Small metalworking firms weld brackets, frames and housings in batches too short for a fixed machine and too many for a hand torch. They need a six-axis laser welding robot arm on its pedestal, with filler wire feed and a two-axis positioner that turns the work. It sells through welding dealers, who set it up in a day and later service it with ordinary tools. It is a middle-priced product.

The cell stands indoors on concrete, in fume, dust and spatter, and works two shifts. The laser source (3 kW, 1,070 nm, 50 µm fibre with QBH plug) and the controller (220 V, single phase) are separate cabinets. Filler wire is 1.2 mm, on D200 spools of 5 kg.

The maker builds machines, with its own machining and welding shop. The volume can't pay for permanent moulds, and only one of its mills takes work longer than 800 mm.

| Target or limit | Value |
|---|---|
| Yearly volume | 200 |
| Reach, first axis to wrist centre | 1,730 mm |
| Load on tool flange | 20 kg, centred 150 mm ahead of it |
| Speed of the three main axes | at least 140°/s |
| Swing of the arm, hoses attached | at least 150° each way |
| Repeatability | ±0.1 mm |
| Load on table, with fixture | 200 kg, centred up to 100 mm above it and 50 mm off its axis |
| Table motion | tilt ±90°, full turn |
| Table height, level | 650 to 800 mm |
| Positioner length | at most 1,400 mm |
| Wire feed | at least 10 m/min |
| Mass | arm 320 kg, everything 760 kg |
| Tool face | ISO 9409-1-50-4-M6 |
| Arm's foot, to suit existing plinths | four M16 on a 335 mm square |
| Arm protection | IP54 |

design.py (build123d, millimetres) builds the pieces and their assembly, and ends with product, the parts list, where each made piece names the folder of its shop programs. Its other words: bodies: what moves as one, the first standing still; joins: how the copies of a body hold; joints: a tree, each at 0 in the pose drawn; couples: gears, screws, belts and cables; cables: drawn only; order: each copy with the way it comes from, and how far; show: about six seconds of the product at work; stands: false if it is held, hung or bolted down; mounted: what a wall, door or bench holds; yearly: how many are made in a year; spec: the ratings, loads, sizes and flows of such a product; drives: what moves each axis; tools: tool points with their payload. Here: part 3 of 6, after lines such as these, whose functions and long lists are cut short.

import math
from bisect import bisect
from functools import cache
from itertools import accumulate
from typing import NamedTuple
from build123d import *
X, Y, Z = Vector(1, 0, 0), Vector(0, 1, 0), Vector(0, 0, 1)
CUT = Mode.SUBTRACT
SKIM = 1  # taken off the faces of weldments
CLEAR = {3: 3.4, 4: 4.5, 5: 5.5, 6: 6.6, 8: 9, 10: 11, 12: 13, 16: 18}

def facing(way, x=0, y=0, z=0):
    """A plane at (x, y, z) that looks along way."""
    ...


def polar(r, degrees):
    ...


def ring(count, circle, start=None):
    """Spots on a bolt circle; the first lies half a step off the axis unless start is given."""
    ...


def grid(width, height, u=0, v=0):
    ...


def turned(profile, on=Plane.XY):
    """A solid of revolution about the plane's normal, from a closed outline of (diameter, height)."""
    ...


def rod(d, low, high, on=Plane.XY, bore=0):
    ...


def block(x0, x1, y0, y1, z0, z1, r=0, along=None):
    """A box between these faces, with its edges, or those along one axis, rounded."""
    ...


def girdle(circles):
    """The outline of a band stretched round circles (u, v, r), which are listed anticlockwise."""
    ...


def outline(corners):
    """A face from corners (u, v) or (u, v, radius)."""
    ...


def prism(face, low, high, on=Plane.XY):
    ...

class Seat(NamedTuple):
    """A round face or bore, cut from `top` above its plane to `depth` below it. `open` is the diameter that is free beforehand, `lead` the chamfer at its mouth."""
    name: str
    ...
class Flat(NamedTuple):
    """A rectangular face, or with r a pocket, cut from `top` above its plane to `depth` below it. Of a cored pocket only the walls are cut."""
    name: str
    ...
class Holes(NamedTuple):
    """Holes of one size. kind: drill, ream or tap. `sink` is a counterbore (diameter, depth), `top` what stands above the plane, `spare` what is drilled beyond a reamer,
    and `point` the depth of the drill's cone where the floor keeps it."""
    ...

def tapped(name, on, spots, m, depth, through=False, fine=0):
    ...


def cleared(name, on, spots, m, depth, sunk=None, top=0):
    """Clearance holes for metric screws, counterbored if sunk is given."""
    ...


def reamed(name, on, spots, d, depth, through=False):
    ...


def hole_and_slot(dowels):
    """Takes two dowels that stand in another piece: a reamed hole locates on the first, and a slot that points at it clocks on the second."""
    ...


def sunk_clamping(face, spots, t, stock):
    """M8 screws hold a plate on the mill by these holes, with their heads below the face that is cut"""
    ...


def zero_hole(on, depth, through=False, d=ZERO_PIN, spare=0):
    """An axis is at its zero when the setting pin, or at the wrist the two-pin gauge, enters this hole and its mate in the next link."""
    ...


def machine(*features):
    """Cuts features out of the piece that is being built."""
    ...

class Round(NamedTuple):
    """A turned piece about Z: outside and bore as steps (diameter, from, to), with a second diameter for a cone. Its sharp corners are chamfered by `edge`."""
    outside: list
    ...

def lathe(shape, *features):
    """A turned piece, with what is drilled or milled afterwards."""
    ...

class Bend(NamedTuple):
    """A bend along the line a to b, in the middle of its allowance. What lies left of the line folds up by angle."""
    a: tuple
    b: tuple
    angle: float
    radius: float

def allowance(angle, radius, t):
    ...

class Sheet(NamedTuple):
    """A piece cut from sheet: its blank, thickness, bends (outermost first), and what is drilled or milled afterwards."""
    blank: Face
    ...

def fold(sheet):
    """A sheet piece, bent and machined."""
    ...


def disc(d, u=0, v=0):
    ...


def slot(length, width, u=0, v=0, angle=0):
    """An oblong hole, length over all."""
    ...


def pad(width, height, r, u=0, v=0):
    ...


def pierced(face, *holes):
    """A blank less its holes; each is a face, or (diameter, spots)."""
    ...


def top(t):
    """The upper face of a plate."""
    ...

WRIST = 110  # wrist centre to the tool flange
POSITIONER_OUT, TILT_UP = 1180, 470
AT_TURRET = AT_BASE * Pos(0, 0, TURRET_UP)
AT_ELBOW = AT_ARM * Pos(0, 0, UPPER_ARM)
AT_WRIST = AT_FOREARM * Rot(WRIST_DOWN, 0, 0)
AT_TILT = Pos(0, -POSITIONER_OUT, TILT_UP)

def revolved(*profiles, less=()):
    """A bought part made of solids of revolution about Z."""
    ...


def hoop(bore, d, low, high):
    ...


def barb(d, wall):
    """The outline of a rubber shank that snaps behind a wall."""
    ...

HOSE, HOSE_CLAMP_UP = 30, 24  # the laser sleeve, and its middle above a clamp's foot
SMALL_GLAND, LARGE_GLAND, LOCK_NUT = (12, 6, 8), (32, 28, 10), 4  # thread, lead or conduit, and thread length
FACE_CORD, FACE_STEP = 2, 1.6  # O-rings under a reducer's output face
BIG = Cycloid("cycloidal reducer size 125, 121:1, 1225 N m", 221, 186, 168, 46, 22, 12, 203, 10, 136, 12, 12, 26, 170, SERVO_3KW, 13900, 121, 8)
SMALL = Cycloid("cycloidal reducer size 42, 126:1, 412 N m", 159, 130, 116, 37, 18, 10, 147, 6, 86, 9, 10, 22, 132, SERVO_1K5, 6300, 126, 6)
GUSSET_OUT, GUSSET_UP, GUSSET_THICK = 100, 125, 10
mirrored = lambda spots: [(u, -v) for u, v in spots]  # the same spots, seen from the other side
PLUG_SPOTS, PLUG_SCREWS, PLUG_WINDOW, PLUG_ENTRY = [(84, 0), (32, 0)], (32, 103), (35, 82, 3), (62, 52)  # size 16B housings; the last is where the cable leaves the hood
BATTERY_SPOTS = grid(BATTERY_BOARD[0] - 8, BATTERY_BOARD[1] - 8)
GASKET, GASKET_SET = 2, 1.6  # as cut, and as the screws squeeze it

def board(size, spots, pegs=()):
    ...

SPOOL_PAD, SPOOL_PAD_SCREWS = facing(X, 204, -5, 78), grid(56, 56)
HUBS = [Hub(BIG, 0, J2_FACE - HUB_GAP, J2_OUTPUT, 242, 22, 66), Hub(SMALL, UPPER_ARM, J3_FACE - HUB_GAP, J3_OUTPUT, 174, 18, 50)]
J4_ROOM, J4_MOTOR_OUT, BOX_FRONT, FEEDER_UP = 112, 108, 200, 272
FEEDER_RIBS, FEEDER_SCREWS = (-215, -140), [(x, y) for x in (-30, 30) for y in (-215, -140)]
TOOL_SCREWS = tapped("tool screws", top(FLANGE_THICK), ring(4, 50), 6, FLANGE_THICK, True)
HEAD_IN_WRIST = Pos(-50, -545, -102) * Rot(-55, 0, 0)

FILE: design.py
AT_HEAD = AT_WRIST * HEAD_IN_WRIST
MOUNT_LONG, MOUNT_PLATE_THICK = 60, 14
BODY_HALF, BODY_ARM, BODY_LOW, BODY_STEP, BODY_TOP = 26, 85, 195, 275, 330
# A 50 um fibre with a half angle of 0.06 to 0.08 and the f 75 collimator give a beam of 9 to 12, and a spot of 0.17. Bores, mirrors and window are 24 clear, twice the widest beam,
# and the nozzle tube follows its cone: at 3 kW no rim takes more than 2 W, at either end of the 5 mm wobble
MIRRORS_UP, FOLD_AT, BEAM, LENS, LENS_UP, DRAWER_UP = 303, 55, 24, 30, 236, 228  # the focus lies 9 beyond the nozzle
SIDE_THICK, SIDE_SPOTS = 5, [(16, 284), (16, 322)]
HEAD_UNDER = facing(-Z, z=BODY_LOW)

# Collision mount, on the ISO 9409-1-50-4-M6 flange
MOUNT_BOLTS = cleared("flange screws", top(MOUNT_LONG), TOOL_SCREWS.spots, 6, MOUNT_LONG, MOUNT_LONG - 15)
MOUNT_HOLES = tapped("tool screws", top(MOUNT_LONG), ring(4, 50, 0), 6, 13)
MOUNT_PLATE = (BODY_ARM + BODY_HALF, 80)
MOUNT_PLATE_AT = (BODY_ARM - BODY_HALF) / 2 + HEAD_IN_WRIST.position.X
MOUNT_PLATE_BOLTS = cleared("mount screws", top(MOUNT_PLATE_THICK), MOUNT_HOLES.spots, 6, MOUNT_PLATE_THICK)
MOUNT_EDGE_SPOTS = [(-25, 0), (25, 0)]
MOUNT_EDGE_HOLES = [tapped("side plates", facing(X * s, MOUNT_PLATE_AT + s * MOUNT_PLATE[0] / 2, 0, MOUNT_PLATE_THICK / 2), MOUNT_EDGE_SPOTS, 5, 11) for s in (1, -1)]
HEAD_DOWEL, HEAD_DOWEL_IN, MOUNT_PILOT = (4, 12), 7, 31.5  # dowels and a pilot carry the flange's datum on to the beam
MOUNT_DOWEL = reamed("dowel", facing(-Z), [polar(25, 22.5)], HEAD_DOWEL[0], HEAD_DOWEL_IN)
EDGE_DOWELS = reamed("side plate dowels", MOUNT_EDGE_HOLES[1].on, [(-33, 0), (33, 0)], HEAD_DOWEL[0], HEAD_DOWEL_IN)
SIDE_DOWEL_SPOTS = [(16, 210), (16, 272)]
BODY_DOWELS = reamed("side plate dowels", facing(-X, -BODY_HALF), mirrored(SIDE_DOWEL_SPOTS), HEAD_DOWEL[0], HEAD_DOWEL_IN)
MOUNT_FEATURES = [Seat("pilot", facing(-Z), MOUNT_PILOT, 7, lead=0.5), MOUNT_DOWEL, MOUNT_PLATE_BOLTS, *MOUNT_EDGE_HOLES, EDGE_DOWELS]


def in_head(y, z):
    """A place in the wrist's side view, as (y, z) of the head."""
    return tuple((HEAD_IN_WRIST.inverse() * Pos(0, y, z)).position)[1:]


MOUNT_FACE = -WRIST - MOUNT_LONG
SIDE_REAR_SPOTS, REAR_DOWEL_SPOTS = ([in_head(MOUNT_FACE - MOUNT_PLATE_THICK / 2, u) for u, _ in pair] for pair in (MOUNT_EDGE_SPOTS, EDGE_DOWELS.spots))
SIDE_SHEET = Sheet(pierced(outline([(6, 200, 4), (34, 200, 8), (*in_head(MOUNT_FACE + 2, -44), 8), (*in_head(MOUNT_FACE + 2, 44), 8), (6, BODY_TOP + 4, 4)]), (CLEAR[5], SIDE_SPOTS + SIDE_REAR_SPOTS)), SIDE_THICK, features=[
    f for pair in (SIDE_DOWEL_SPOTS, REAR_DOWEL_SPOTS) for f in hole_and_slot(reamed("dowels", top(SIDE_THICK), pair, HEAD_DOWEL[0], SIDE_THICK, True))])


def make_collision_mount():
    return revolved([(0, -5), (31.46, -5), (31.46, 0), (70, 0), (70, 14), (80, 16), (80, 42), (74, 44), (74, 50), (68, 52), (68, MOUNT_LONG), *hoop(0, MOUNT_PILOT - 0.04, MOUNT_LONG, MOUNT_LONG + 5)[1:]],
                    less=[MOUNT_BOLTS, MOUNT_HOLES, Holes("dowel", facing(-Z), [(0, -25)], 6, 7), Holes("dowel", top(MOUNT_LONG), mirrored(MOUNT_DOWEL.spots), HEAD_DOWEL[0], 6)])


def make_mount_plate():
    with BuildPart() as part:
        with BuildSketch(), Locations((MOUNT_PLATE_AT, 0)):
            Rectangle(*MOUNT_PLATE)
        extrude(amount=MOUNT_PLATE_THICK)
        machine(*MOUNT_FEATURES)
    return part.part


def make_head_side_plate():
    return fold(SIDE_SHEET)


MIRROR_PLUG, MIRROR_DEEP, MIRROR_HIGH, MIRROR_SCREWS = 35, 42, BEAM + 2, ring(2, 43, 0)
MIRROR_PLANES = [facing(Y, x, BODY_HALF, MIRRORS_UP) for x in (0, FOLD_AT)]
MIRROR_PIN = [(0, 22)]  # sets the mirror's 45 degrees: its play of 0.01 moves the focus by less than 0.3
MIRROR_DOWELS = [reamed("mirror dowel", on, MIRROR_PIN, HEAD_DOWEL[0], HEAD_DOWEL[1] - 4) for on in MIRROR_PLANES]
DRAWER, DRAWER_SCREWS = (36, 14, 44), [(-22, 0), (22, 0)]
DRAWER_FACE = facing(-Y, 0, -BODY_HALF, DRAWER_UP)
COLLAR_SPOTS, WOBBLE_SPOTS = ring(4, 44), [(32, -20), (78, -20)]
WATER_AT = (20, 266)
WOBBLE_BOLTS = cleared("wobble unit", facing(-Z, z=BODY_STEP), mirrored(WOBBLE_SPOTS), 5, BODY_TOP - BODY_STEP)
WATER_PORTS = [tapped("water port", facing(Y * s, WATER_AT[0], s * BODY_HALF, WATER_AT[1]), [(0, 0)], 6, 7) for s in (-1, 1)]
GAS_PORT = tapped("gas port", facing(X, BODY_HALF, 0, 209), [(0, 0)], 12, 12.5, True, 1)
LENS_SCREW = tapped("lens screw", facing(-X, -BODY_HALF, 0, LENS_UP + 5), [(0, 0)], 4, BODY_HALF - LENS / 2, True)
CROSS_BORE = Holes("beam across", facing(X, BODY_ARM, 0, MIRRORS_UP), [(0, 0)], BEAM, BODY_ARM)
LAMP_PORT = tapped("lamp", facing(-X, -BODY_HALF, -19, 208), [(0, 0)], 6, 7)
HEAD_FEATURES = [
    Flat("step", facing(X, BODY_HALF, 0, BODY_STEP - 42), 2 * BODY_HALF + 2, 84, BODY_ARM - BODY_HALF), Seat("lens bore", HEAD_UNDER, LENS, LENS_UP + 10 - BODY_LOW, lead=0.5), tapped("collar screws", HEAD_UNDER, COLLAR_SPOTS, 4, 7), WOBBLE_BOLTS,
    Holes("beam", top(BODY_TOP), [(0, 0)], BEAM, BODY_TOP - LENS_UP - 10, through=True), Holes("beam from the scanner", top(BODY_TOP), [(FOLD_AT, 0)], BEAM, BODY_TOP - MIRRORS_UP),
    Seat("camera seat", top(BODY_TOP), 30, 6, BEAM, lead=0.5), tapped("camera screws", top(BODY_TOP), ring(4, 54), 3, 7),
    CROSS_BORE, *[tapped("side plate", facing(X * s, x), [(u, s * v) for u, v in SIDE_SPOTS], 5, 9) for s, x in ((1, BODY_ARM), (-1, -BODY_HALF))], GAS_PORT, LAMP_PORT, LENS_SCREW,
    *[f for on in MIRROR_PLANES for f in (Seat("mirror seat", on, MIRROR_PLUG, MIRROR_DEEP, lead=0.5), tapped("mirror screws", on, MIRROR_SCREWS, 3, 7))],
    Flat("drawer slot", DRAWER_FACE, *DRAWER[:2], 0, DRAWER[2], 5.5), tapped("drawer screws", DRAWER_FACE, DRAWER_SCREWS, 3, 7),
    Holes("water way", WATER_PORTS[0].on, [(0, 0)], 5, 2 * BODY_HALF, through=True), *WATER_PORTS, *MIRROR_DOWELS, BODY_DOWELS]


def make_head_body():
    with BuildPart() as part:
        add(block(-BODY_HALF, BODY_ARM, -BODY_HALF, BODY_HALF, BODY_LOW, BODY_TOP))
        machine(*HEAD_FEATURES)
    return part.part


NOZZLE_LONG, NOZZLE_THREAD, TUBE_NECK = 18, 12, 24

NOZZLE_TUBE = Round([(18, NOZZLE_LONG, 50, TUBE_NECK - 0.06), (TUBE_NECK - 0.06, 50, 140), (27, 140, 165), (31, 165, BODY_LOW - 8), (52, BODY_LOW - 8, BODY_LOW), (LENS - 0.04, BODY_LOW, BODY_LOW + 4)],
                    [(NOZZLE_THREAD, NOZZLE_LONG, 30), (11, 30, 60.4), (11, 60.4, 62, 20), (20, 62, 169.3), (20, 169.3, 170, BEAM), (BEAM, 170, BODY_LOW + 4)])
COLLAR_BOLTS = cleared("collar screws", facing(-Z, z=BODY_LOW - 8), COLLAR_SPOTS, 4, 8)
NOZZLE = Round([(10, 0, 12, 15), (15, 12, NOZZLE_LONG), (10.4, NOZZLE_LONG, NOZZLE_LONG + 2), (10.4, NOZZLE_LONG + 2, NOZZLE_LONG + 2.8, NOZZLE_THREAD), (NOZZLE_THREAD, NOZZLE_LONG + 2.8, NOZZLE_LONG + 10)],
               [(8, 0, NOZZLE_LONG + 10)])  # clears the beam at a wobble of 5


def make_nozzle_tube():
    return lathe(NOZZLE_TUBE, COLLAR_BOLTS)


def make_nozzle():
    return lathe(NOZZLE)


def make_focus_lens():
    return revolved([(0, 3), (20, 4), (26, 4), (26, 0), (LENS - 0.06, 0), (LENS - 0.06, 10), (26, 10), (26, 6), (20, 7), (0, 9)])


FOLD_FACE, DICHROIC_FACE = (Pos(0, 0, -BODY_HALF) * Rot(0, 0, side) for side in (135, -45))  # up and across; across and down
DICHROIC_T = 2


def make_mirror_holder(face, glass=0):
    """A plug with a mirror at 45 degrees; where that is glass, the camera looks down through it."""
    with BuildPart() as part:
        add([rod(MIRROR_PLUG - 0.04, 1 - MIRROR_DEEP, 0), prism(pad(51, 46, 8, 0, 3), 0, 4)])
        add(block(-MIRROR_PLUG, MIRROR_PLUG, -glass, MIRROR_PLUG, -MIRROR_HIGH / 2, MIRROR_HIGH / 2).moved(face), mode=CUT)
        if glass:
            add(rod(12, -20, 20, facing(Y, z=-BODY_HALF)), mode=CUT)
        machine(cleared("screws", top(4), MIRROR_SCREWS, 3, 4), reamed("dowel", top(4), MIRROR_PIN, HEAD_DOWEL[0], 4, True))
    return part.part


def make_dichroic_glass():
    with BuildPart() as part:
        add(block(0.5 - MIRROR_PLUG / 2, MIRROR_PLUG / 2 - 0.5, -DICHROIC_T, 0, -MIRROR_HIGH / 2, MIRROR_HIGH / 2))
    return part.part


def make_bore_plug():
    return revolved([(0, -6), (BEAM - 1, -6), (BEAM - 0.06, -5.5), (BEAM - 0.06, 0), (0, 0)])


def make_window_drawer():
    with BuildPart() as part:
        add([prism(pad(DRAWER[0] - 0.3, DRAWER[1] - 0.3, 5.5), 1 - DRAWER[2], 0), block(-26, 26, -11, 11, 0, 6, 3, Axis.Z), turned([(0, 6), (8, 6), (8, 10), (16, 11), (16, 15), (0, 16)])])
        add(rod(BEAM, -10, 10, facing(Y, z=-BODY_HALF)), mode=CUT)
        machine(cleared("screws", top(6), DRAWER_SCREWS, 3, 6))
    return part.part


def make_protective_window():
    return revolved(hoop(0, BEAM, -1, 1))


def make_camera():
    with BuildPart() as part:
        add([rod(29.96, -5, 0), block(-24, 24, -24, 24, 0, 5, 4, Axis.Z), rod(34, 5, 40), rod(29, 40, 78), block(-17, 17, -17, 17, 78, 112, 3), rod(10, 112, 124)])
        machine(cleared("screws", top(5), ring(4, 54), 3, 5))
    return part.part


WOBBLE_HOLES = tapped("screws", facing(-Z, z=BODY_TOP), mirrored(WOBBLE_SPOTS), 5, 13)
WOBBLE_TOP, FIBRE_AT, FIBRE_UP = 398, (52, 12), 505
WOBBLE_BACK = FIBRE_AT[1] + HOSE_CLAMP_UP
# The water cools fibre socket, collimator, scanner and head body in turn
COLLIMATOR_PORTS = [tapped("water port", facing(X, 22, 0, z), [(0, 0)], 6, 6) for z in (66, 14)]
WOBBLE_PORTS = [tapped("water port", on, [(0, 0)], 6, 6) for on in (facing(X, BODY_ARM - 1, FIBRE_AT[1], 362), facing(Y, 73, WOBBLE_BACK, 362))]
STAY_HOLES = tapped("sleeve stay", facing(Y, FIBRE_AT[0], WOBBLE_BACK, 366), [(0, -20), (0, 20)], 5, 8)
STAY_T, STAY_REACH = 10, 180
STAY_CLAMP = tapped("clamp", facing(-Z), [(0, STAY_REACH)], 8, STAY_T, True)
STAY_BOLTS = cleared("screws", top(STAY_T), STAY_HOLES.spots, 5, STAY_T)
SLEEVE_STAY = Sheet(girdle([(0, -STAY_REACH, 10), (0, 20, 12)]), STAY_T, features=[STAY_BOLTS, STAY_CLAMP])


def make_sleeve_stay():
    """Takes the sleeve's weight and pull off the fibre's plug."""
    return fold(SLEEVE_STAY)


def make_wobble_unit():
    """Two scanning mirrors, with the touch screen's case in front."""
    with BuildPart() as part:
        add([block(27, BODY_ARM - 1, -BODY_HALF - 1, WOBBLE_BACK, BODY_TOP, WOBBLE_TOP, 3, Axis.Z), block(25, BODY_ARM, -54, -BODY_HALF - 0.5, 282, WOBBLE_TOP - 4, 3)])
        add([rod(BEAM, BODY_TOP, BODY_TOP + 20, facing(Z, FOLD_AT)), rod(30, WOBBLE_TOP - 10, WOBBLE_TOP, facing(Z, *FIBRE_AT))], mode=CUT)
        add([rod(4, -deep, 0, port.on) for port, deep in zip(WOBBLE_PORTS, (14, 27))], mode=CUT)
        machine(WOBBLE_HOLES, STAY_HOLES, *WOBBLE_PORTS)
    return part.part


def make_wobble_screen():
    with BuildPart() as part:
        Box(48, 56, 1, align=(Align.CENTER, Align.CENTER, Align.MIN))
    return part.part


def make_collimator():
    """With the QBH socket, its two locking rings, and a water way along both."""
    high = FIBRE_UP - WOBBLE_TOP
    with BuildPart() as part:
        add(turned([(0, -9), (30, -9), (30, 0), (40, 0), (40, 52), (34, 52), (34, 76), (36, 76), (36, 88), (33, 89), (36, 90), (36, 101), (26, high), (0, high)]))
        add(block(0, 22, -8, 8, 6, 74))
        add([rod(5, 10, 70, facing(Z, 12)), *[rod(4, -10, 0, port.on) for port in COLLIMATOR_PORTS]], mode=CUT)
        machine(*COLLIMATOR_PORTS)
    return part.part


LAMP_PATH, LAMP_AIM = [(0, 0, 10), (4, 2, 60), (40, 34, 148), (70, 122, 150), (62, 186, 74)], (-0.2, 0.5, -1)


def make_lamp_neck():
    """Gooseneck on an M6 stud."""
    with BuildPart() as part:
        with BuildLine():
            Spline(*LAMP_PATH, tangents=[Z, LAMP_AIM])
        with BuildSketch(top(10)):
            Circle(3.5)
        sweep()
        add(turned([(0, -6), (6, -6), (6, 0), (13, 0), (13, 12), (0, 12)]))
    return part.part


def make_lamp():
    return revolved([(0, 0), (12, 0), (20, 10), (20, 36), (14, 42), (0, 44)])


# The wire guide is straight, and lies along Z from the focus. It is aimed by sliding and turning its collar, its swivel and itself
WIRE, FOCUS, WIRE_ANGLE, STICK_OUT, LINER = 1.2, -9, 35, 15, 4
GUIDE_D, GUIDE_WALL, GUIDE_LOW, GUIDE_HIGH = 8, 1.5, STICK_OUT + 22, 105
GUIDE_BLOCK_UP, GUIDE_BLOCK_T, GUIDE_BLOCK_WALL, GUIDE_ARM = 52, 12, 6, 10
SWIVEL_AT = (GUIDE_BLOCK_UP + GUIDE_BLOCK_T / 2 - FOCUS) / math.cos(math.radians(WIRE_ANGLE))
SWIVEL_OUT, SWIVEL_FOOT = SWIVEL_AT * math.sin(math.radians(WIRE_ANGLE)), 20
GUIDE_THREADS = [tapped("end", facing(way, z=z), [(0, 0)], 6, 8) for way, z in ((-Z, GUIDE_LOW), (Z, GUIDE_HIGH))]
COLLAR_R = TUBE_NECK / 2 + GUIDE_BLOCK_WALL
COLLAR_SCREW = tapped("set screw", facing(-X, -COLLAR_R, 0, GUIDE_BLOCK_T / 2), [(0, 0)], 4, GUIDE_BLOCK_WALL, True)
SWIVEL_BOLT = cleared("swivel screw", facing(Y, SWIVEL_OUT, SWIVEL_FOOT + GUIDE_ARM, GUIDE_BLOCK_T / 2), [(0, 0)], 5, GUIDE_ARM)
SWIVEL_SEAT = Flat("swivel seat", Plane((SWIVEL_OUT, SWIVEL_FOOT, GUIDE_BLOCK_T / 2), x_dir=Z, z_dir=-Y), GUIDE_BLOCK_T + 2, 22, 1)
GUIDE_SHEET = Sheet(outline([(-COLLAR_R, -COLLAR_R, 15), (COLLAR_R, -COLLAR_R, 15), (COLLAR_R, SWIVEL_FOOT - 1, 6), (SWIVEL_OUT + 10, SWIVEL_FOOT - 1), (SWIVEL_OUT + 10, SWIVEL_FOOT + GUIDE_ARM, 3),
                             (-COLLAR_R, SWIVEL_FOOT + GUIDE_ARM, 26)]), GUIDE_BLOCK_T,
                    features=[SWIVEL_SEAT, Holes("nozzle tube", top(GUIDE_BLOCK_T), [(0, 0)], TUBE_NECK, GUIDE_BLOCK_T, through=True), COLLAR_SCREW, SWIVEL_BOLT])
SWIVEL = Round([(16, -SWIVEL_FOOT, 10)])
SWIVEL_HOLES = [Holes("guide", facing(Y, y=8), [(0, 0)], GUIDE_D + 0.1, 16, through=True), tapped("set screw", top(10), [(0, 0)], 4, 6.5, True), tapped("swivel screw", facing(-Z, z=-SWIVEL_FOOT), [(0, 0)], 5, 10)]


def make_guide_block():
    return fold(GUIDE_SHEET)


def make_guide_swivel():
    return lathe(SWIVEL, *SWIVEL_HOLES)


def make_wire_guide():
    """Carries the steel spiral liner down to the tip."""
    with BuildPart() as part:
        with BuildSketch(top(GUIDE_LOW)):
            Circle(GUIDE_D / 2)
            Circle(GUIDE_D / 2 - GUIDE_WALL, mode=CUT)
        extrude(amount=GUIDE_HIGH - GUIDE_LOW)
        machine(*GUIDE_THREADS)
    return part.part


def make_wire_tip():
    """Copper tip M6 x 28, bored to the wire."""
    bore, end = WIRE + 0.15, GUIDE_LOW + 6
    return revolved([(bore, STICK_OUT), (3.5, STICK_OUT), (GUIDE_D, STICK_OUT + 13), (GUIDE_D, GUIDE_LOW), (6, GUIDE_LOW), (6, end), (3.5, end), (bore, end - 3)])


# Wire puller, seen from the front
PULLER_AT, PULLER_T = (165, 385), 4
PULLER_SPOTS = grid(56, 130, *PULLER_AT)
PULLER_PLANE = facing(-Y, y=-12)
PULLER_HEEL = BODY_ARM + SIDE_THICK + 2 * PULLER_T
PULLER_BEND = allowance(90, PULLER_T, PULLER_T)
PULLER_TAB = PULLER_HEEL - PULLER_BEND
PULLER_SHEET = Sheet(pierced(outline([(PULLER_TAB - 40, 274, 4), (210, 274, 8), (210, 474, 8), (120, 474, 8), (120, 332, 8), (PULLER_TAB - 40, 332, 4)]), (CLEAR[5], PULLER_SPOTS), (46, [PULLER_AT]),
                             (CLEAR[5], [(PULLER_TAB - u - 12 + PULLER_T, v) for u, v in SIDE_SPOTS])), PULLER_T, [Bend((PULLER_HEEL - PULLER_BEND / 2, 264), (PULLER_HEEL - PULLER_BEND / 2, 342), -90, PULLER_T)])
PULLER_HOLES = tapped("screws", facing(-Z), grid(56, 130), 5, 10)
AT_PULLER = AT_HEAD * PULLER_PLANE.location * Pos(*PULLER_AT, PULLER_T)
PULLER_PLATE, ROLLER_D, ROLLER_WIDE, ROLLER_X, ROLLER_Y = 18, 38, 12, -13, 33
ROLLER_SPOTS, ROLLER_UP = [(ROLLER_X, ROLLER_Y), (ROLLER_X, -ROLLER_Y)], PULLER_PLATE + 0.5
FEED_R = ROLLER_D / 2 - 1 + WIRE / math.sqrt(2)  # from a roller's axis to the wire in its V-groove
WIRE_X, WIRE_UP = ROLLER_X + FEED_R, ROLLER_UP + ROLLER_WIDE / 2
PRESSER_D, PRESSER_PIVOT, PRESSER_TAIL = 22, (24, 9), 47
PRESSER_AT = (WIRE_X + (WIRE + PRESSER_D) / 2, ROLLER_Y)
FEED_GEAR, FEED_PINION, INLET, OUTLET = 48, 22, 104, -100
ROLLER_SCREW = tapped("roller screw", top(ROLLER_WIDE - 0.5), [(0, 0)], 5, 11)
PULLER_KNOBS = tapped("adjusters", facing(X, 40, 0, WIRE_UP), [(PRESSER_TAIL, 0), (-PRESSER_TAIL, 0)], 6, 6, True)


def make_puller_bracket():
    return fold(PULLER_SHEET)


def make_puller():
    """Gear case and servo gear motor, with the wire's inlet, middle and outlet guides and the arms' pivots."""
    along = facing(Y, WIRE_X, 0, WIRE_UP)
    with BuildPart() as part:
        add([block(-40, 40, -85, 85, 0, PULLER_PLATE, 10, Axis.Z), rod(44, -80, 0), rod(10, 85, INLET, along), rod(10, OUTLET, -85, along)])
        add([block(WIRE_X - 6, WIRE_X + 6, *span, PULLER_PLATE, WIRE_UP + 6, 2, Axis.Z) for span in ((-85, -52), (-14, 14), (52, 85))])
        for s in (1, -1):
            add([block(34, 40, s * PRESSER_TAIL - 8, s * PRESSER_TAIL + 8, PULLER_PLATE, WIRE_UP + 7), rod(6, PULLER_PLATE, WIRE_UP + 8, facing(Z, PRESSER_PIVOT[0], s * PRESSER_PIVOT[1]))])
        add([rod(2, OUTLET, INLET, along), rod(6, INLET - 14, INLET, along), rod(LINER, OUTLET, OUTLET + 12, along), rod(FEED_PINION + 2, 4, 12), rod(8.06, -12, 4)], mode=CUT)
        add([room for at in ROLLER_SPOTS for room in (rod(FEED_GEAR + 2, 4, 12, facing(Z, *at)), rod(14.06, 1, PULLER_PLATE, facing(Z, *at)))], mode=CUT)
        machine(PULLER_HOLES, PULLER_KNOBS)
    return part.part


def make_puller_pinion():
    return revolved(hoop(0, 8, -11, 5), hoop(0, FEED_PINION, 4.05, 11.95))


def roller_seat(d, high):
    """A round shaft end with a driving flat."""
    return rod(d, 0, high).cut(block(-d, d, d / 2 - 1, d, 0, high))


def make_puller_shaft():
    """With its gear; the roller sits on the shoulder at z = 0."""
    with BuildPart() as part:
        add([rod(14, 1.5 - ROLLER_UP, 0), rod(FEED_GEAR, 4.05 - ROLLER_UP, 11.95 - ROLLER_UP), roller_seat(9.96, ROLLER_WIDE - 0.5)])
        machine(ROLLER_SCREW)
    return part.part


def make_puller_roller():
    d, w = ROLLER_D, ROLLER_WIDE
    with BuildPart() as part:
        add(turned([(CLEAR[5], 0), (d, 0), (d, w / 2 - 1), (d - 2, w / 2), (d, w / 2 + 1), (d, w), (24, w), (24, w + 4), (12, w + 4), (12, w + 2), (CLEAR[5], w + 2)]))
        add(roller_seat(10, w), mode=CUT)
    return part.part


def make_pressure_arm():
    """Forked round its roller, about the wire's plane; the adjuster's sprung plunger bears on its tail."""
    with BuildPart() as part:
        add(prism(girdle([(*PRESSER_PIVOT, 7), (26, PRESSER_TAIL, 6), (*PRESSER_AT, 9)]), -6.4, 6.4))
        add([rod(PRESSER_D + 1, -3.6, 3.6, facing(Z, *PRESSER_AT), 8), rod(6.04, -7, 7, facing(Z, *PRESSER_PIVOT))], mode=CUT)
    return part.part


def make_pressure_roller():
    """A ball bearing 608, whose outer ring runs on the wire."""
    return revolved(hoop(8, PRESSER_D, -3.5, 3.5))


def make_puller_knob():
    return revolved([(0, -8), (6, -8), (6, 0), (10, 0), (10, 6), (17, 6), (17, 24), (22, 26), (22, 44), (18, 47), (0, 47)])


# ---------------------------------------------------------------- push feeder on the elbow

FEEDER, FEEDER_AT = (128, 184, 165), (6, -138)
AT_FEEDER = AT_ELBOW * Pos(*FEEDER_AT, FEEDER_UP)
TRAY_T, HOOD_T, HOOD_R = 2, 1.5, 3
TRAY_SIDES = {1: 24, -1: 72}  # the far side is higher, and the cover's leg there shorter
WIRE_AT, WIRE_BUSH = (-36, 128), 12.5
FEEDER_FEET = [(x - FEEDER_AT[0], y - FEEDER_AT[1]) for x, y in FEEDER_SCREWS]
FEEDER_BOARD, FEEDER_BOARD_AT = (74, 60), (19, 52)
FEEDER_BOARD_SPOTS = grid(FEEDER_BOARD[0] - 8, FEEDER_BOARD[1] - 8)
FEEDER_BOARD_UP = 10
FEEDER_PLUGS = {"inlet": (-14, 24), "controller": (2, 24), "push bus": (2, 13), "puller bus": (2, 3), "push drive": (-20, -23), "puller": (-4, -23), "lamp": (20, -23)}
FEEDER_BOARD_HOLES = Holes("clinch standoffs", top(TRAY_T), [(u + FEEDER_BOARD_AT[0], v + FEEDER_BOARD_AT[1]) for u, v in FEEDER_BOARD_SPOTS], 4.2, TRAY_T, through=True)
CASE_SCREW_AT, CASE_SCREW_DOWN = 60, 9
CASE_SCREWS = [Holes("clinch nuts", facing(X * s, s * FEEDER[0] / 2, 0, side - CASE_SCREW_DOWN), [(-CASE_SCREW_AT, 0), (CASE_SCREW_AT, 0)], 5.4, TRAY_T, through=True) for s, side in TRAY_SIDES.items()]
FEEDER_WINDOW, FEEDER_WINDOW_UP = (110, 66), 112
SIGNAL_AT, SPARE_AT, OUTLET_DISC = (30, 60), (-40, 32), (WIRE_BUSH, 44, 2)  # the supply comes in at the rear; the two front holes are blanked
PULLER_LEAD_AT = (72, 34)  # in the far side


def tray_sheet():
    bend = allowance(90, TRAY_T, TRAY_T)
    a, b = FEEDER[0] / 2 - 2 * TRAY_T, FEEDER[1] / 2 - 2 * TRAY_T
    up = lambda z: bend + z - 2 * TRAY_T
    quarter = lambda side: [(a + up(side), b - 3, 3), (a - 3, b - 3), (a - 3, b + up(25)), (FEEDER[0] / 2 - 0.2, b + up(25)), (FEEDER[0] / 2 - 0.2, b + up(FEEDER[2] - 0.2), 4)]
    corners = [(i * u, j * v, *r) for i, j in ((1, 1), (-1, 1), (-1, -1), (1, -1)) for u, v, *r in quarter(TRAY_SIDES[i])[::i * j]]
    blank = pierced(outline(corners), (CLEAR[6], FEEDER_FEET), (WIRE_BUSH, [(u, s * (b + up(z))) for u, z in (WIRE_AT, SIGNAL_AT) for s in (1, -1)]),
                    (WIRE_BUSH, [(-a - up(PULLER_LEAD_AT[1]), PULLER_LEAD_AT[0]), (SPARE_AT[0], -b - up(SPARE_AT[1]))]))
    bends = [Bend((-s * a, s * (b + bend / 2)), (s * a, s * (b + bend / 2)), 90, TRAY_T) for s in (1, -1)] + [Bend((s * (a + bend / 2), s * b), (s * (a + bend / 2), -s * b), 90, TRAY_T) for s in (1, -1)]
    return Sheet(blank, TRAY_T, bends, [FEEDER_BOARD_HOLES, *CASE_SCREWS])


def feeder_cover_sheet():
    bend, a, b = allowance(90, HOOD_R, HOOD_T), FEEDER[0] / 2 - HOOD_R, FEEDER[1] / 2 + 2
    out = lambda z: a + bend + FEEDER[2] - HOOD_R - z
    screws_at = [(s * out(side - CASE_SCREW_DOWN), v) for s, side in TRAY_SIDES.items() for v in (-CASE_SCREW_AT, CASE_SCREW_AT)]
    blank = pierced(outline([(s * out(side - 20), s * v, 3) for s, side in TRAY_SIDES.items() for v in (-b, b)]), (CLEAR[4], screws_at),
                    pierced(pad(*FEEDER_WINDOW[::-1], 8, out(FEEDER_WINDOW_UP)), pad(44, 40, 12, out(FEEDER_WINDOW_UP - FEEDER_WINDOW[1] / 2))))
    return Sheet(blank, HOOD_T, [Bend((s * (a + bend / 2), s * b), (s * (a + bend / 2), -s * b), -90, HOOD_R) for s in (-1, 1)])


PANE = Sheet(pad(FEEDER_WINDOW[0] + 14, FEEDER_WINDOW[1] + 14, 6), 2)
DRIVE_FOOT = 8


def make_feeder_tray():
    return fold(tray_sheet())


def make_feeder_cover():
    return fold(feeder_cover_sheet())


def make_feeder_pane():
    return fold(PANE)


def make_wire_drive():
    """Servo, worm box and two pairs of rollers"""
    x, z = WIRE_AT
    with BuildPart() as part:
        add([block(-56, 34, -86, 12, TRAY_T, TRAY_T + DRIVE_FOOT), block(-56, -46, -70, 58, TRAY_T + DRIVE_FOOT, 160), block(-46, 16, -62, -16, 9, 84, 4, Axis.Z), rod(44, -16, 12, facing(Y, -6, 0, 44))])
        add([rod(30, -46, x + 8, facing(X, 0, y, z + s * 15.6)) for y in (-40, 30) for s in (1, -1)])
        machine(cleared("feet", top(TRAY_T + DRIVE_FOOT), FEEDER_FEET, 6, DRIVE_FOOT))
    return part.part


def make_board_standoff():
    return revolved(hoop(3, FEEDER_BOARD_HOLES.d, 0, FEEDER_BOARD_UP))


def make_feeder_board():
    return board(FEEDER_BOARD, FEEDER_BOARD_SPOTS)


# ---------------------------------------------------------------- spool and monitor on the turret

BRACKET_T, ROOF_T, ROOF_UP, ROOF_SLOPE = 8, 3, 490, 20
ROOF_FRONT, ROOF_KNEE, ROOF_WIDE, ROOF_TAIL = 50, 120, 140, 165
SPOOL_AT, HUB_SPOTS = (44, 282), ring(3, 70, 90)
BRACKET_PLANE = facing(X, SPOOL_PAD.origin.X)
AT_SPOOL = AT_TURRET * BRACKET_PLANE.location * Pos(*SPOOL_AT, BRACKET_T)
BRACKET_SPOTS = [(u + SPOOL_PAD.origin.Y, v + SPOOL_PAD.origin.Z) for u, v in SPOOL_PAD_SCREWS]
HUB_BOLT_SPOTS = [(u + SPOOL_AT[0], v + SPOOL_AT[1]) for u, v in HUB_SPOTS]
ROOF_CORNER = ROOF_KNEE + ROOF_T * math.tan(math.radians(ROOF_SLOPE / 2))
BRACKET_SHEET = Sheet(pierced(outline([(-58, 30, 8), (48, 30, 8), (112, 282, 80), (ROOF_CORNER + polar(60, -ROOF_SLOPE)[0], ROOF_UP + polar(60, -ROOF_SLOPE)[1], 6),
                                       (ROOF_CORNER, ROOF_UP, ROOF_T), (ROOF_FRONT + 10, ROOF_UP), (-14, 282, 80)]), (CLEAR[10], BRACKET_SPOTS), (CLEAR[6], HUB_BOLT_SPOTS)), BRACKET_T)
MONITOR_AT, MONITOR_FEET, CONDUIT_AT = (48, 82), [(-15, 0), (15, 0)], (96, 80)
ROOF_BEND = allowance(ROOF_SLOPE, ROOF_T, ROOF_T)
ROOF_SHEET = Sheet(pierced(outline([(0, ROOF_FRONT, 4), (ROOF_WIDE - 50, ROOF_FRONT, 10), (ROOF_WIDE - 30, ROOF_KNEE - 14, 10), (ROOF_WIDE - 30, ROOF_KNEE + 16, 10), (ROOF_WIDE, ROOF_KNEE + ROOF_TAIL - 40, 30), (ROOF_WIDE, ROOF_KNEE + ROOF_TAIL, 16), (0, ROOF_KNEE + ROOF_TAIL, 16)]),
                           (CLEAR[5], [(u + MONITOR_AT[0], MONITOR_AT[1]) for u, _ in MONITOR_FEET]), (WIRE_BUSH, [(CONDUIT_AT[0], ROOF_KNEE + ROOF_BEND + CONDUIT_AT[1])])),
                   ROOF_T, [Bend((-10, ROOF_KNEE + ROOF_BEND / 2), (ROOF_WIDE, ROOF_KNEE + ROOF_BEND / 2), -ROOF_SLOPE, ROOF_T)])
AT_ROOF = AT_TURRET * Pos(SPOOL_PAD.origin.X, 0, ROOF_UP)
AT_CONDUIT = AT_ROOF * Pos(CONDUIT_AT[0], ROOF_KNEE, -ROOF_T) * Rot(-ROOF_SLOPE, 0, 0) * Pos(0, CONDUIT_AT[1], 2 * ROOF_T)
AT_MONITOR = AT_ROOF * Pos(*MONITOR_AT, ROOF_T)
MONITOR, MONITOR_LEAN = (188, 152, 26), Pos(0, -8, 94) * Rot(75, 0, 0)
MONITOR_HOLES = tapped("screws", facing(-Z), MONITOR_FEET, 5, 8)
GUARD_T, SPOOL_LOW, SPOOL_WIDE, COIL_D = 3, 66, 55, 184
SPOOL_BRAKE, SPOOL_BRAKE_SET = 3, 2.4  # the felt as cut, and as the knob squeezes it
HUB_END = SPOOL_LOW + SPOOL_WIDE + SPOOL_BRAKE_SET
SPOOL_HUB = Round([(86, GUARD_T, 15), (62, 15, SPOOL_LOW - 0.1), (50.3, SPOOL_LOW - 0.1, HUB_END)])  # for a D200 spool
HUB_HOLES = tapped("bracket screws", facing(-Z, z=GUARD_T), mirrored(HUB_SPOTS), 6, 12, True)
HUB_KNOB = tapped("knob", top(HUB_END), [(0, 0)], 12, 22)


def make_spool_bracket():
    return fold(BRACKET_SHEET)


def make_spool_roof():
    return fold(ROOF_SHEET)


def make_spool_hub():
    return lathe(SPOOL_HUB, HUB_HOLES, HUB_KNOB)


def make_spool_guard():
    wire_way = Holes("wire way", Plane(AT_SPOOL.inverse() * AT_CONDUIT), [(0, 0)], 16, 130)
    return revolved([(0, 0), (290, 0), (300, 6), (300, 112), (295, 112), (295, 7), (288, GUARD_T), (0, GUARD_T)], less=[cleared("screws", top(GUARD_T), HUB_SPOTS, 6, GUARD_T), wire_way])


def make_spool():
    w = SPOOL_WIDE
    with BuildPart() as part:
        add(turned([(50.5, 0), (200, 0), (200, 4), (100, 4), (100, w - 4), (200, w - 4), (200, w), (188, w), (186, w - 2), (112, w - 2), (104, w - 9), (70, w - 9), (66, w), (50.5, w)]))
        add([prism(outline([(33.5, w - 10), (49, w - 10), (49, w - 3), (95, w - 3), (95, w - 0.3), (34.5, w - 0.3)]), -1.5, 1.5, Plane.XZ).rotate(Axis.Z, a) for a in range(0, 360, 45)])  # ribs
    return part.part


def make_wire_coil():
    return revolved(hoop(100, COIL_D, 4, SPOOL_WIDE - 4))


def make_spool_brake():
    """Keeps the spool from running on when the feed stops."""
    return revolved(hoop(50.5, 66, 0, SPOOL_BRAKE))


def make_spool_knob():
    with BuildPart() as part:
        with BuildSketch():
            Circle(42)
            with PolarLocations(49, 8):
                Circle(12, mode=CUT)
        extrude(amount=18)
        add(rod(12, -18, 0))
    return part.part


def make_monitor():
    w, h, d = MONITOR
    with BuildPart() as part:
        add([block(-28, 28, -22, 22, 0, 12, 6, Axis.Z), block(-16, 16, -14, 6, 12, 50)])
        add(block(-w / 2, w / 2, -h / 2, h / 2, -d / 2, d / 2, 5).moved(MONITOR_LEAN))
        add(block(-80, 80, -54, 64, d / 2 - 2, d).moved(MONITOR_LEAN), mode=CUT)
        add([rod(7, 0, d / 2 + 1, facing(Z, u, -65)).moved(MONITOR_LEAN) for u in range(-54, 55, 18)])  # keys
        machine(MONITOR_HOLES)
    return part.part


def make_monitor_screen():
    with BuildPart() as part:
        add(block(-80, 80, -54, 64, MONITOR[2] / 2 - 2, MONITOR[2] / 2 - 1))
    return part.part


# ---------------------------------------------------------------- positioner, from the middle of its tilt axis

FRAME_HALF, FRAME_DEEP, UPRIGHT_T, SIDE_T, SOLE_T, LINER_T = 352, 205, 20, 12, 15, 4
FRAME_LOW = SOLE_T - TILT_UP
FRAME_IN, UPRIGHT_IN = FRAME_DEEP - SIDE_T, FRAME_HALF - UPRIGHT_T
UPRIGHT_R, UPRIGHT_TOP = 183, 178
WELL_HALF, WELL_R, WELL_LOW, LINER_TURN = 300, 200, -333, 72
EAR_AT, EAR_OUT, EAR_WIDE = 310, 275, 72
SOLE_ANCHORS = grid(2 * EAR_AT - 10, 2 * EAR_OUT - 42)
JACKS = tapped("jack screws", top(SOLE_T), grid(2 * EAR_AT - 20, 2 * FRAME_DEEP + 26), 12, SOLE_T, True)
TILT_RING, TABLE_RING, RING_T = 350, 320, 20
TILT_RING_SPOTS, TABLE_RING_SPOTS, IDLER_SPOTS = ring(12, 318), ring(6, 290, 0), ring(6, 190)
# The reducer alone sets the tilt axis. The uprights are faced as loose plates and welded in a jig, which leaves them up to 0.2 degrees, or 2.3 at the idler, out of line.
# So the idler's housing can shift by 3 each way, and is tightened last, where the finished cradle puts it; its bearing aligns itself, and slides 3 each way along the axis
TILT_FACE, CHEEK_PILOT, IDLER_FLOAT = UPRIGHT_IN + SKIM, 3, 3
FRAME_DOWEL = (10, 28)  # two in each joint between reducer ring and upright, ledge and cradle plate, and that plate and the table's ring
TILT_DOWELS, TABLE_DOWELS, CRADLE_DOWELS = ring(2, 270, 45), ring(2, 270, 135), [(s * 196, v) for s in (1, -1) for v in (-35, 35)]
TILT_OUTPUT = BIG.front - TILT_FACE
CHEEK_T, CHEEK_HALF, CHEEK_TOP = 20, 125, 182
CHEEK_IN = CHEEK_PILOT - TILT_OUTPUT - CHEEK_T
TILT_ZERO, TABLE_ZERO = -165, polar(122, 22.5)
LEDGE_IN, LEDGE_T, CRADLE_LOW, CRADLE_T = 154, 15, 144, 23
CRADLE_SPOTS = [(s * 196, v) for s in (1, -1) for v in (-70, 0, 70)]
TABLE_OUTPUT = CRADLE_LOW + CRADLE_T + SMALL.front
FRAME_WINDOW, FRAME_PLUG = (0, -390, 106, 78), (-130, -380)


def sole_blank():
    quarter = [(FRAME_HALF, FRAME_DEEP), (EAR_AT + EAR_WIDE / 2, FRAME_DEEP + 8), (EAR_AT + EAR_WIDE / 2, EAR_OUT, 12), (EAR_AT - EAR_WIDE / 2, EAR_OUT, 12), (EAR_AT - EAR_WIDE / 2 - 14, FRAME_DEEP, 40)]
    return pierced(outline([(i * u, j * v, *r) for i, j in ((1, 1), (-1, 1), (-1, -1), (1, -1)) for u, v, *r in quarter[::i * j]]), pad(440, 240, 40), (CLEAR[16], SOLE_ANCHORS))


class Housing(NamedTuple):
    """A slotted cover, outward from its flange on an upright. The way in its floor is a hole, or a slot that is open toward the frame."""
    r: float
    long: float
    drop: float
    cut: tuple
    columns: tuple
    rows: int
    slot: float
    way: float
    way_out: float
    open_way: bool = False
    t: float = 1.5

    def screws(self):
        return [(s * (self.r + 9), -self.drop + 40) for s in (1, -1)] + [polar(self.r + 9, a) for a in (0, 90, 180)]

    def flange(self):
        a, b, low = self.r + 17, self.r - 6, -self.drop - 10
        edges = [Edge.make_three_point_arc((r, 0), (0, r), (-r, 0)) for r in (a, b)] + [e for s in (1, -1) for e in Wire.make_polygon([(s * a, 0), (s * a, low), (s * b, low), (s * b, 0)], close=False).edges()]
        return Sheet(pierced(Face(Wire(edges)), (CLEAR[5], self.screws())), HOUSING_FLANGE)

    def wrap(self):
        arc, (cx, cz), step = allowance(180, self.r - self.t, self.t), self.cut, 156 / (self.rows - 1)
        blank = outline([(0, -self.drop), (self.long - cx, -self.drop), (self.long, cz - self.drop), (self.long, arc + self.drop - cz), (self.long - cx, arc + self.drop), (0, arc + self.drop)])
        slots = [slot(78, self.slot, u, v) for u in self.columns for k in range(self.rows) for v in (-20 - k * step, arc + 20 + k * step)]
        return Sheet(pierced(blank, *slots), self.t, [Bend((-10, arc / 2), (self.long + 10, arc / 2), -180, self.r - self.t)])

    def end(self):
        (cx, cz), r, t = self.cut, self.r - self.t, self.t
        first = math.degrees(math.atan2(cx, cz))
        back = [2 * t * math.tan(math.radians(a / 2)) for a in (first, 90 - first)]
        runs = [self.drop - cz - back[0], allowance(first, t, t), math.hypot(cx, cz) - sum(back), allowance(90 - first, t, t), self.long - cx - back[1]]
        at = list(accumulate(runs))
        blank = Face(Wire([Edge.make_three_point_arc((r, 0), (0, r), (-r, 0)), *Wire.make_polygon([(-r, 0), (-r, -at[4]), (r, -at[4]), (r, 0)], close=False).edges()]))
        lines = [(-(at[2] + at[3]) / 2, 90 - first), (-(at[0] + at[1]) / 2, first)]
        opening = slot(2 * self.way_out + self.way, self.way, 0, -at[4], 90) if self.open_way else disc(self.way, 0, self.way_out - at[4])
        return Sheet(pierced(blank, opening), t, [Bend((r + 10, v), (-r - 10, v), -a, t) for v, a in lines])

    def wrap_at(self):
        return facing(-Y, HOUSING_FLANGE, self.t - self.r).location

    def end_at(self):
        return facing(X, HOUSING_FLANGE + self.long - self.t).location


HOUSING_FLANGE = 3
DRIVE_HOUSING = Housing(155, 410, 224, (58, 58), (74, 200, 326), 13, 6, LARGE_GLAND[0] + 14, 120, True)
IDLER_HOUSING = Housing(125, 135, 222, (45, 73), (62,), 20, 3.5, 40, 55)
AT_DRIVE_SIDE, AT_IDLER_SIDE = AT_TILT * Rot(0, 0, 180), AT_TILT  # each with +x outward


def upright_blank():
    plate = pad(2 * FRAME_IN, -FRAME_LOW, 0, 0, FRAME_LOW / 2).fuse(disc(2 * UPRIGHT_R) & pad(400, 2 * UPRIGHT_TOP, 0)).faces()[0]
    return pierced(plate, pad(*FRAME_WINDOW[2:], 6, *FRAME_WINDOW[:2]))


def upright_seat(face, way):
    """The face on an upright's inner side, round the way that is cut through it."""
    return Seat("seat face", facing(-Z), face, SKIM, way)


def frame_dowels(on, spots, through=False):
    return reamed("dowels", on, spots, FRAME_DOWEL[0], FRAME_DOWEL[1] / 2 + 0.5, through)


UPRIGHT_CLAMPING = tapped("clamping holes", top(UPRIGHT_T), [(u, -208) for u in range(-90, 91, 60)], 8, UPRIGHT_T, True)  # hold it on the mill
FRAME_PLUG_HOLES = tapped("connector screws", top(UPRIGHT_T), grid(*PLUG_SCREWS, *FRAME_PLUG), 4, 8)
GLAND_PLATE_SCREWS = grid(FRAME_WINDOW[2] + 18, FRAME_WINDOW[3] + 18)
GLAND_PLATE_HOLES = tapped("gland plate", facing(Z, *FRAME_WINDOW[:2], UPRIGHT_T), GLAND_PLATE_SCREWS, 5, 10)
SOLE_SHEET = Sheet(sole_blank(), SOLE_T, features=[JACKS])
FRAME_SIDE_SHEET = Sheet(outline([(-FRAME_HALF, FRAME_LOW), (FRAME_HALF, FRAME_LOW), (FRAME_HALF, 0), (WELL_HALF, 0, 6), (WELL_HALF, WELL_LOW, WELL_R - 0.01), (-WELL_HALF, WELL_LOW, WELL_R - 0.01), (-WELL_HALF, 0, 6), (-FRAME_HALF, 0)]), SIDE_T)
GLAND_BRACKET_HOLES = tapped("gland bracket", top(UPRIGHT_T), [(-20, -188), (20, -188)], 6, 10)
REDUCER_WAY, RING_DOWELS = BIG.d + 5, frame_dowels(facing(-Z, z=SKIM), mirrored(TILT_DOWELS))  # the reducer passes the upright freely, and has its one pilot in the ring
DRIVE_UPRIGHT = Sheet(pierced(upright_blank(), disc(REDUCER_WAY), pad(*PLUG_WINDOW, *FRAME_PLUG)), UPRIGHT_T, features=[
    UPRIGHT_CLAMPING, upright_seat(TILT_RING + 2, REDUCER_WAY), RING_DOWELS, tapped("ring screws", top(UPRIGHT_T), TILT_RING_SPOTS, 12, UPRIGHT_T, True),
    tapped("cover screws", top(UPRIGHT_T), DRIVE_HOUSING.screws(), 5, 10), FRAME_PLUG_HOLES, GLAND_PLATE_HOLES, GLAND_BRACKET_HOLES])
IDLER_BOSS, IDLER_FLANGE, IDLER_HUB, IDLER_WASHER = 120, 220, 100, (10.5, 28, 4)
IDLER_WAY, IDLER_BOLTS = IDLER_BOSS + 2 * IDLER_FLOAT, Holes("housing screws", top(UPRIGHT_T), IDLER_SPOTS, 10 + 2 * IDLER_FLOAT, UPRIGHT_T, through=True)
IDLER_UPRIGHT = Sheet(pierced(upright_blank(), disc(IDLER_WAY)), UPRIGHT_T, features=[
    UPRIGHT_CLAMPING, upright_seat(IDLER_FLANGE + 2 * IDLER_FLOAT + 2, IDLER_WAY), IDLER_BOLTS, tapped("cover screws", top(UPRIGHT_T), IDLER_HOUSING.screws(), 5, 10)])
LINER_FLAT, LINER_ARC, LINER_LIP = WELL_HALF - WELL_R, allowance(LINER_TURN, WELL_R, LINER_T), 6
LINER_SHEET = Sheet(pad(2 * (LINER_FLAT + LINER_ARC + LINER_LIP), 2 * FRAME_IN, 0), LINER_T,
                    [Bend((s * (LINER_FLAT + LINER_ARC / 2), s * FRAME_DEEP), (s * (LINER_FLAT + LINER_ARC / 2), -s * FRAME_DEEP), LINER_TURN, WELL_R) for s in (1, -1)])
SILL_WIDE, SILL_TOP = 35, -192
SILL_SHEET = Sheet(pad(SILL_WIDE, 2 * FRAME_IN, 0, -SILL_WIDE / 2), LINER_T)
EYE_HOLE = tapped("lifting eye", top(SOLE_T), [(72, 0)], 12, SOLE_T, True)
EYE_SHEET = Sheet(outline([(0, -35), (96, -35, 20), (96, 35, 20), (0, 35)]), SOLE_T, features=[EYE_HOLE])
# The zero block is reamed through the idler cheek's hole, once the idler is tight and the table level
ZERO_BLOCK = Sheet(outline([(-36, SILL_TOP), (0, SILL_TOP), (0, TILT_ZERO + 20), (-36, TILT_ZERO + 20, 4)]), UPRIGHT_T, features=[zero_hole(facing(-X, -36, TILT_ZERO, UPRIGHT_T / 2), 12)])

# A hood, welded in behind the drive upright, closes a room for the connector's terminals and the encoders' battery; drawn from behind the window's middle
TERMINAL_DEEP, TERMINAL_ROOF, TERMINAL_T, TERMINAL_BOARD = 90, 62, 5, (0, -12)
TERMINAL_BEND, TERMINAL_KNEE = allowance(90, TERMINAL_T, TERMINAL_T), TERMINAL_ROOF - TERMINAL_T
TERMINAL_LOW, TERMINAL_END = FRAME_LOW - FRAME_WINDOW[1], TERMINAL_KNEE + TERMINAL_BEND + TERMINAL_DEEP - TERMINAL_T
FRAME_EARTH = tapped("earth screw", top(TERMINAL_T), [(-20, 26)], 6, TERMINAL_T, True)

TERMINAL_SPACERS = tapped("board spacers", facing(Z, *TERMINAL_BOARD, TERMINAL_T), BATTERY_SPOTS, 3, TERMINAL_T, True)
TERMINAL_HOOD = Sheet(outline([(-FRAME_IN, TERMINAL_LOW), (FRAME_IN, TERMINAL_LOW), (FRAME_IN, TERMINAL_END), (-FRAME_IN, TERMINAL_END)]), TERMINAL_T,
                      [Bend((-FRAME_DEEP, TERMINAL_KNEE + TERMINAL_BEND / 2), (FRAME_DEEP, TERMINAL_KNEE + TERMINAL_BEND / 2), 90, TERMINAL_T)], [FRAME_EARTH, TERMINAL_SPACERS])
GLAND_HOLE, GLAND_SPOTS, GLAND_OUTLINE = LARGE_GLAND[0] + 0.5, [(-26, 0), (26, 0)], pad(FRAME_WINDOW[2] + 36, FRAME_WINDOW[3] + 36, 8)
GLAND_PLATE = Sheet(pierced(GLAND_OUTLINE, (CLEAR[5], GLAND_PLATE_SCREWS), (GLAND_HOLE, GLAND_SPOTS)), 3)
GLAND_GASKET = Sheet(pierced(GLAND_OUTLINE, (CLEAR[5], GLAND_PLATE_SCREWS), pad(*FRAME_WINDOW[2:], 6)), GASKET)

# The tilt motor's conduit ends in a bracket on the frame. The cover slides on and off past its gland with the motor plugged in, and the bracket shuts the slot
GLAND_BRACKET_T, GLAND_BRACKET_HALF, GLAND_OUT, GLAND_LOW = 3, 36, HOUSING_FLANGE + DRIVE_HOUSING.way_out, DRIVE_HOUSING.t + 0.5 - DRIVE_HOUSING.drop


def gland_bracket_sheet():
    t, half, (_, screws_up) = GLAND_BRACKET_T, GLAND_BRACKET_HALF, GLAND_BRACKET_HOLES.spots[0]
    bend = allowance(90, t, t)
    up = lambda z: 4 * t - bend - (z - GLAND_LOW)
    blank = pierced(outline([(u, v, 6) for u, v in grid(GLAND_OUT + half - up(screws_up + 12), 2 * half, (GLAND_OUT + half + up(screws_up + 12)) / 2)]),
                    disc(GLAND_HOLE, GLAND_OUT), (CLEAR[6], [(up(z), y) for y, z in GLAND_BRACKET_HOLES.spots]))
    return Sheet(blank, t, [Bend((2 * t - bend / 2, -half - 10), (2 * t - bend / 2, half + 10), 90, t)])


def make_gland_bracket():
    return fold(gland_bracket_sheet())


def make_terminal_hood():
    return fold(TERMINAL_HOOD)


def make_gland_plate():
    return fold(GLAND_PLATE)


def make_gland_gasket():
    return fold(GLAND_GASKET)


def make_zero_block():
    return fold(ZERO_BLOCK)


def make_positioner_sole():
    return fold(SOLE_SHEET)


def make_positioner_side():
    return fold(FRAME_SIDE_SHEET)


def make_drive_upright():
    return fold(DRIVE_UPRIGHT)


def make_idler_upright():
    return fold(IDLER_UPRIGHT)


def make_positioner_liner():
    return fold(LINER_SHEET)


def make_positioner_sill():
    return fold(SILL_SHEET)


def make_lifting_tab():
    return fold(EYE_SHEET)


def make_drive_cover_flange():
    return fold(DRIVE_HOUSING.flange())


def make_drive_cover_wrap():
    return fold(DRIVE_HOUSING.wrap())


def make_drive_cover_end():
    return fold(DRIVE_HOUSING.end())


def make_idler_cover_flange():
    return fold(IDLER_HOUSING.flange())


def make_idler_cover_wrap():
    return fold(IDLER_HOUSING.wrap())


def make_idler_cover_end():
    return fold(IDLER_HOUSING.end())


def make_cover_grommet():
    return revolved([(28, -IDLER_HOUSING.t - 2), *barb(IDLER_HOUSING.way, IDLER_HOUSING.t), (48, 0), (46, 5), (36, 5), (34, 18), (30, 21), (20, 21), (28, 16)])


def reducer_ring(d, r, spots, dowels, *more):
    """Carries a reducer by its pilot. One face bears on both the reducer's flange and the ring's own seat, and is cut in one set-up with pilot, dowel hole and slot."""
    face, t = facing(-Z, z=SKIM), RING_T - SKIM
    return Sheet(pierced(disc(d), disc(r.pilot - 4)), RING_T, features=[
        *sunk_clamping(face, ring(4, d - 70, 0), t, SKIM), Seat("face", face, d + 4, 0, r.pilot - 4, SKIM), Seat("reducer pilot", face, r.pilot, t + 0.5, r.pilot - 4, lead=0.5), *hole_and_slot(frame_dowels(face, dowels)),
        cleared("ring screws", top(RING_T), spots, 12, t), tapped("case bolts", top(RING_T), r.case_spots(), r.case_m, t, True), *more])


TILT_RING_SHEET = reducer_ring(TILT_RING, BIG, TILT_RING_SPOTS, TILT_DOWELS)
TABLE_RING_SHEET = reducer_ring(TABLE_RING, SMALL, TABLE_RING_SPOTS, mirrored(TABLE_DOWELS), zero_hole(facing(Z, *TABLE_ZERO, RING_T), 10))
CHEEK = outline([(CHEEK_HALF, CHEEK_TOP, 6), (-CHEEK_HALF, CHEEK_TOP, 6), (-CHEEK_HALF, -120, 118), (CHEEK_HALF, -120, 118)])
IDLER_SHAFT_SPOTS = ring(4, 72)
CHEEK_CLAMPING = tapped("clamping holes", top(CHEEK_T), [(u, CRADLE_LOW + CRADLE_T / 2) for u in (-100, 0, 100)], 8, CHEEK_T, True)  # hold it on the mill
CHEEK_PLUG = tapped("grease plug", facing(-Z), [(0, 0)], 16, CHEEK_T, True)
POINTER_T, POINTER_SPOTS = 2, [(CHEEK_T / 2, -8), (CHEEK_T / 2, 8)]
POINTER_HOLES = tapped("pointer screws", facing(Y, 0, CHEEK_TOP, CHEEK_T / 2), [(v, 0) for _, v in POINTER_SPOTS], 4, 9)
POINTER = Sheet(pierced(outline([(0, -15, 3), (CHEEK_T, -15, 6), (UPRIGHT_IN - CHEEK_IN - 3, -3, 2), (UPRIGHT_IN - CHEEK_IN - 3, 3, 2), (CHEEK_T, 15, 6), (0, 15, 3)]), (CLEAR[4], POINTER_SPOTS)), POINTER_T)
DRIVE_CHEEK = Sheet(CHEEK, CHEEK_T, features=[
    CHEEK_CLAMPING, cleared("output bolts", facing(-Z), BIG.out_holes().spots, 12, CHEEK_T), CHEEK_PLUG, tapped("jacking holes", facing(-Z), ring(2, 148, 0), 8, CHEEK_T - CHEEK_PILOT, True), POINTER_HOLES,
    Seat("output pilot", top(CHEEK_T), BIG.out, CHEEK_PILOT, lead=0.5), Seat("O-ring seat", top(CHEEK_T - CHEEK_PILOT), HUBS[0].seal + 2 * FACE_CORD, FACE_STEP)])
IDLER_CHEEK = Sheet(CHEEK.fuse(pad(36, 80, 8, 0, TILT_ZERO + 26)).faces()[0], CHEEK_T, features=[
    CHEEK_CLAMPING, cleared("shaft bolts", facing(-Z), IDLER_SHAFT_SPOTS, 12, CHEEK_T), zero_hole(facing(Z, 0, TILT_ZERO, CHEEK_T), CHEEK_T, True), Seat("shaft pilot", top(CHEEK_T), IDLER_HUB, CHEEK_PILOT, lead=0.5)])
LEDGE_LOW = CRADLE_LOW + SKIM - LEDGE_T
LEDGE_DOWELS = frame_dowels(top(LEDGE_T - SKIM), CRADLE_DOWELS[:2], True)
LEDGE_SHEET = Sheet(outline([(LEDGE_IN, -115, 10), (CHEEK_IN, -115), (CHEEK_IN, 115), (LEDGE_IN, 115, 10)]), LEDGE_T, features=[
    Flat("cradle seat", Plane((LEDGE_IN + 36, 0, LEDGE_T - SKIM), x_dir=Y, z_dir=Z), 234, 80, SKIM), LEDGE_DOWELS, tapped("cradle screws", top(LEDGE_T - SKIM), CRADLE_SPOTS[:3], 12, LEDGE_T - SKIM, True)])
LEDGE_GUSSET = Sheet(outline([(CHEEK_IN, 0), (LEDGE_IN + 8, 0), (LEDGE_IN + 14, -16), (CHEEK_IN, -42)]), GUSSET_THICK)
CRADLE_UNDER, CRADLE_TOP = facing(-Z, z=SKIM), top(SKIM + CRADLE_T)  # the seats on the ledges and under the ring are faced, and stay bare of paint
CRADLE_BOLTS = cleared("cradle screws", top(CRADLE_T + 2 * SKIM), CRADLE_SPOTS, 12, CRADLE_T + SKIM, 13)
CRADLE_SHEET = Sheet(pierced(girdle([(212, 104, 10), (0, 0, 172), (-212, 104, 10), (-212, -104, 10), (0, 0, 172), (212, -104, 10)]), disc(SMALL.d + 5)), CRADLE_T + 2 * SKIM, features=[
    *sunk_clamping(CRADLE_TOP, ring(4, 230, 0), CRADLE_T + SKIM, SKIM), CRADLE_BOLTS, tapped("ring screws", CRADLE_TOP, TABLE_RING_SPOTS, 12, CRADLE_T + SKIM, True),
    *[Flat("ledge seat", Plane((s * (LEDGE_IN + 38), 0, SKIM), x_dir=Y, z_dir=-Z), 290, 80, SKIM) for s in (1, -1)], frame_dowels(CRADLE_UNDER, CRADLE_DOWELS),
    Seat("ring seat", CRADLE_TOP, TABLE_RING + 4, 0, SMALL.d + 5, SKIM), frame_dowels(CRADLE_TOP, TABLE_DOWELS)])
TABLE_TOP, WORK_T = 36, 4
TABLE = Round([(165, -14, TABLE_TOP - 18), (270, TABLE_TOP - 18, TABLE_TOP)], [(SMALL.pilot + 4, -14, -3), (SMALL.out, -3, 0), (HUBS[1].seal + 2 * FACE_CORD, 0, FACE_STEP), (0, FACE_STEP, TABLE_TOP)], 1)
TABLE_BOLTS = cleared("output bolts", top(TABLE_TOP), SMALL.out_holes().spots, SMALL.out_m, TABLE_TOP, TABLE_TOP - 18)
TABLE_HOLES = tapped("fixture screws", top(TABLE_TOP), ring(8, 230, 0), 10, 18, True)
TABLE_PLUG = Holes("grease outlet", top(TABLE_TOP), [(0, 0)], 10, TABLE_TOP - FACE_STEP, "tap", True, TABLE_BOLTS.sink)
TABLE_ZERO_HOLE = zero_hole(facing(Z, *TABLE_ZERO, TABLE_TOP), 18, True)
# The work plate is a sheet for light samples, on two screws. A heavy fixture bolts through it into all eight holes of the table, which then only presses it flat
WORK_SPOTS = TABLE_HOLES.spots[2::4]
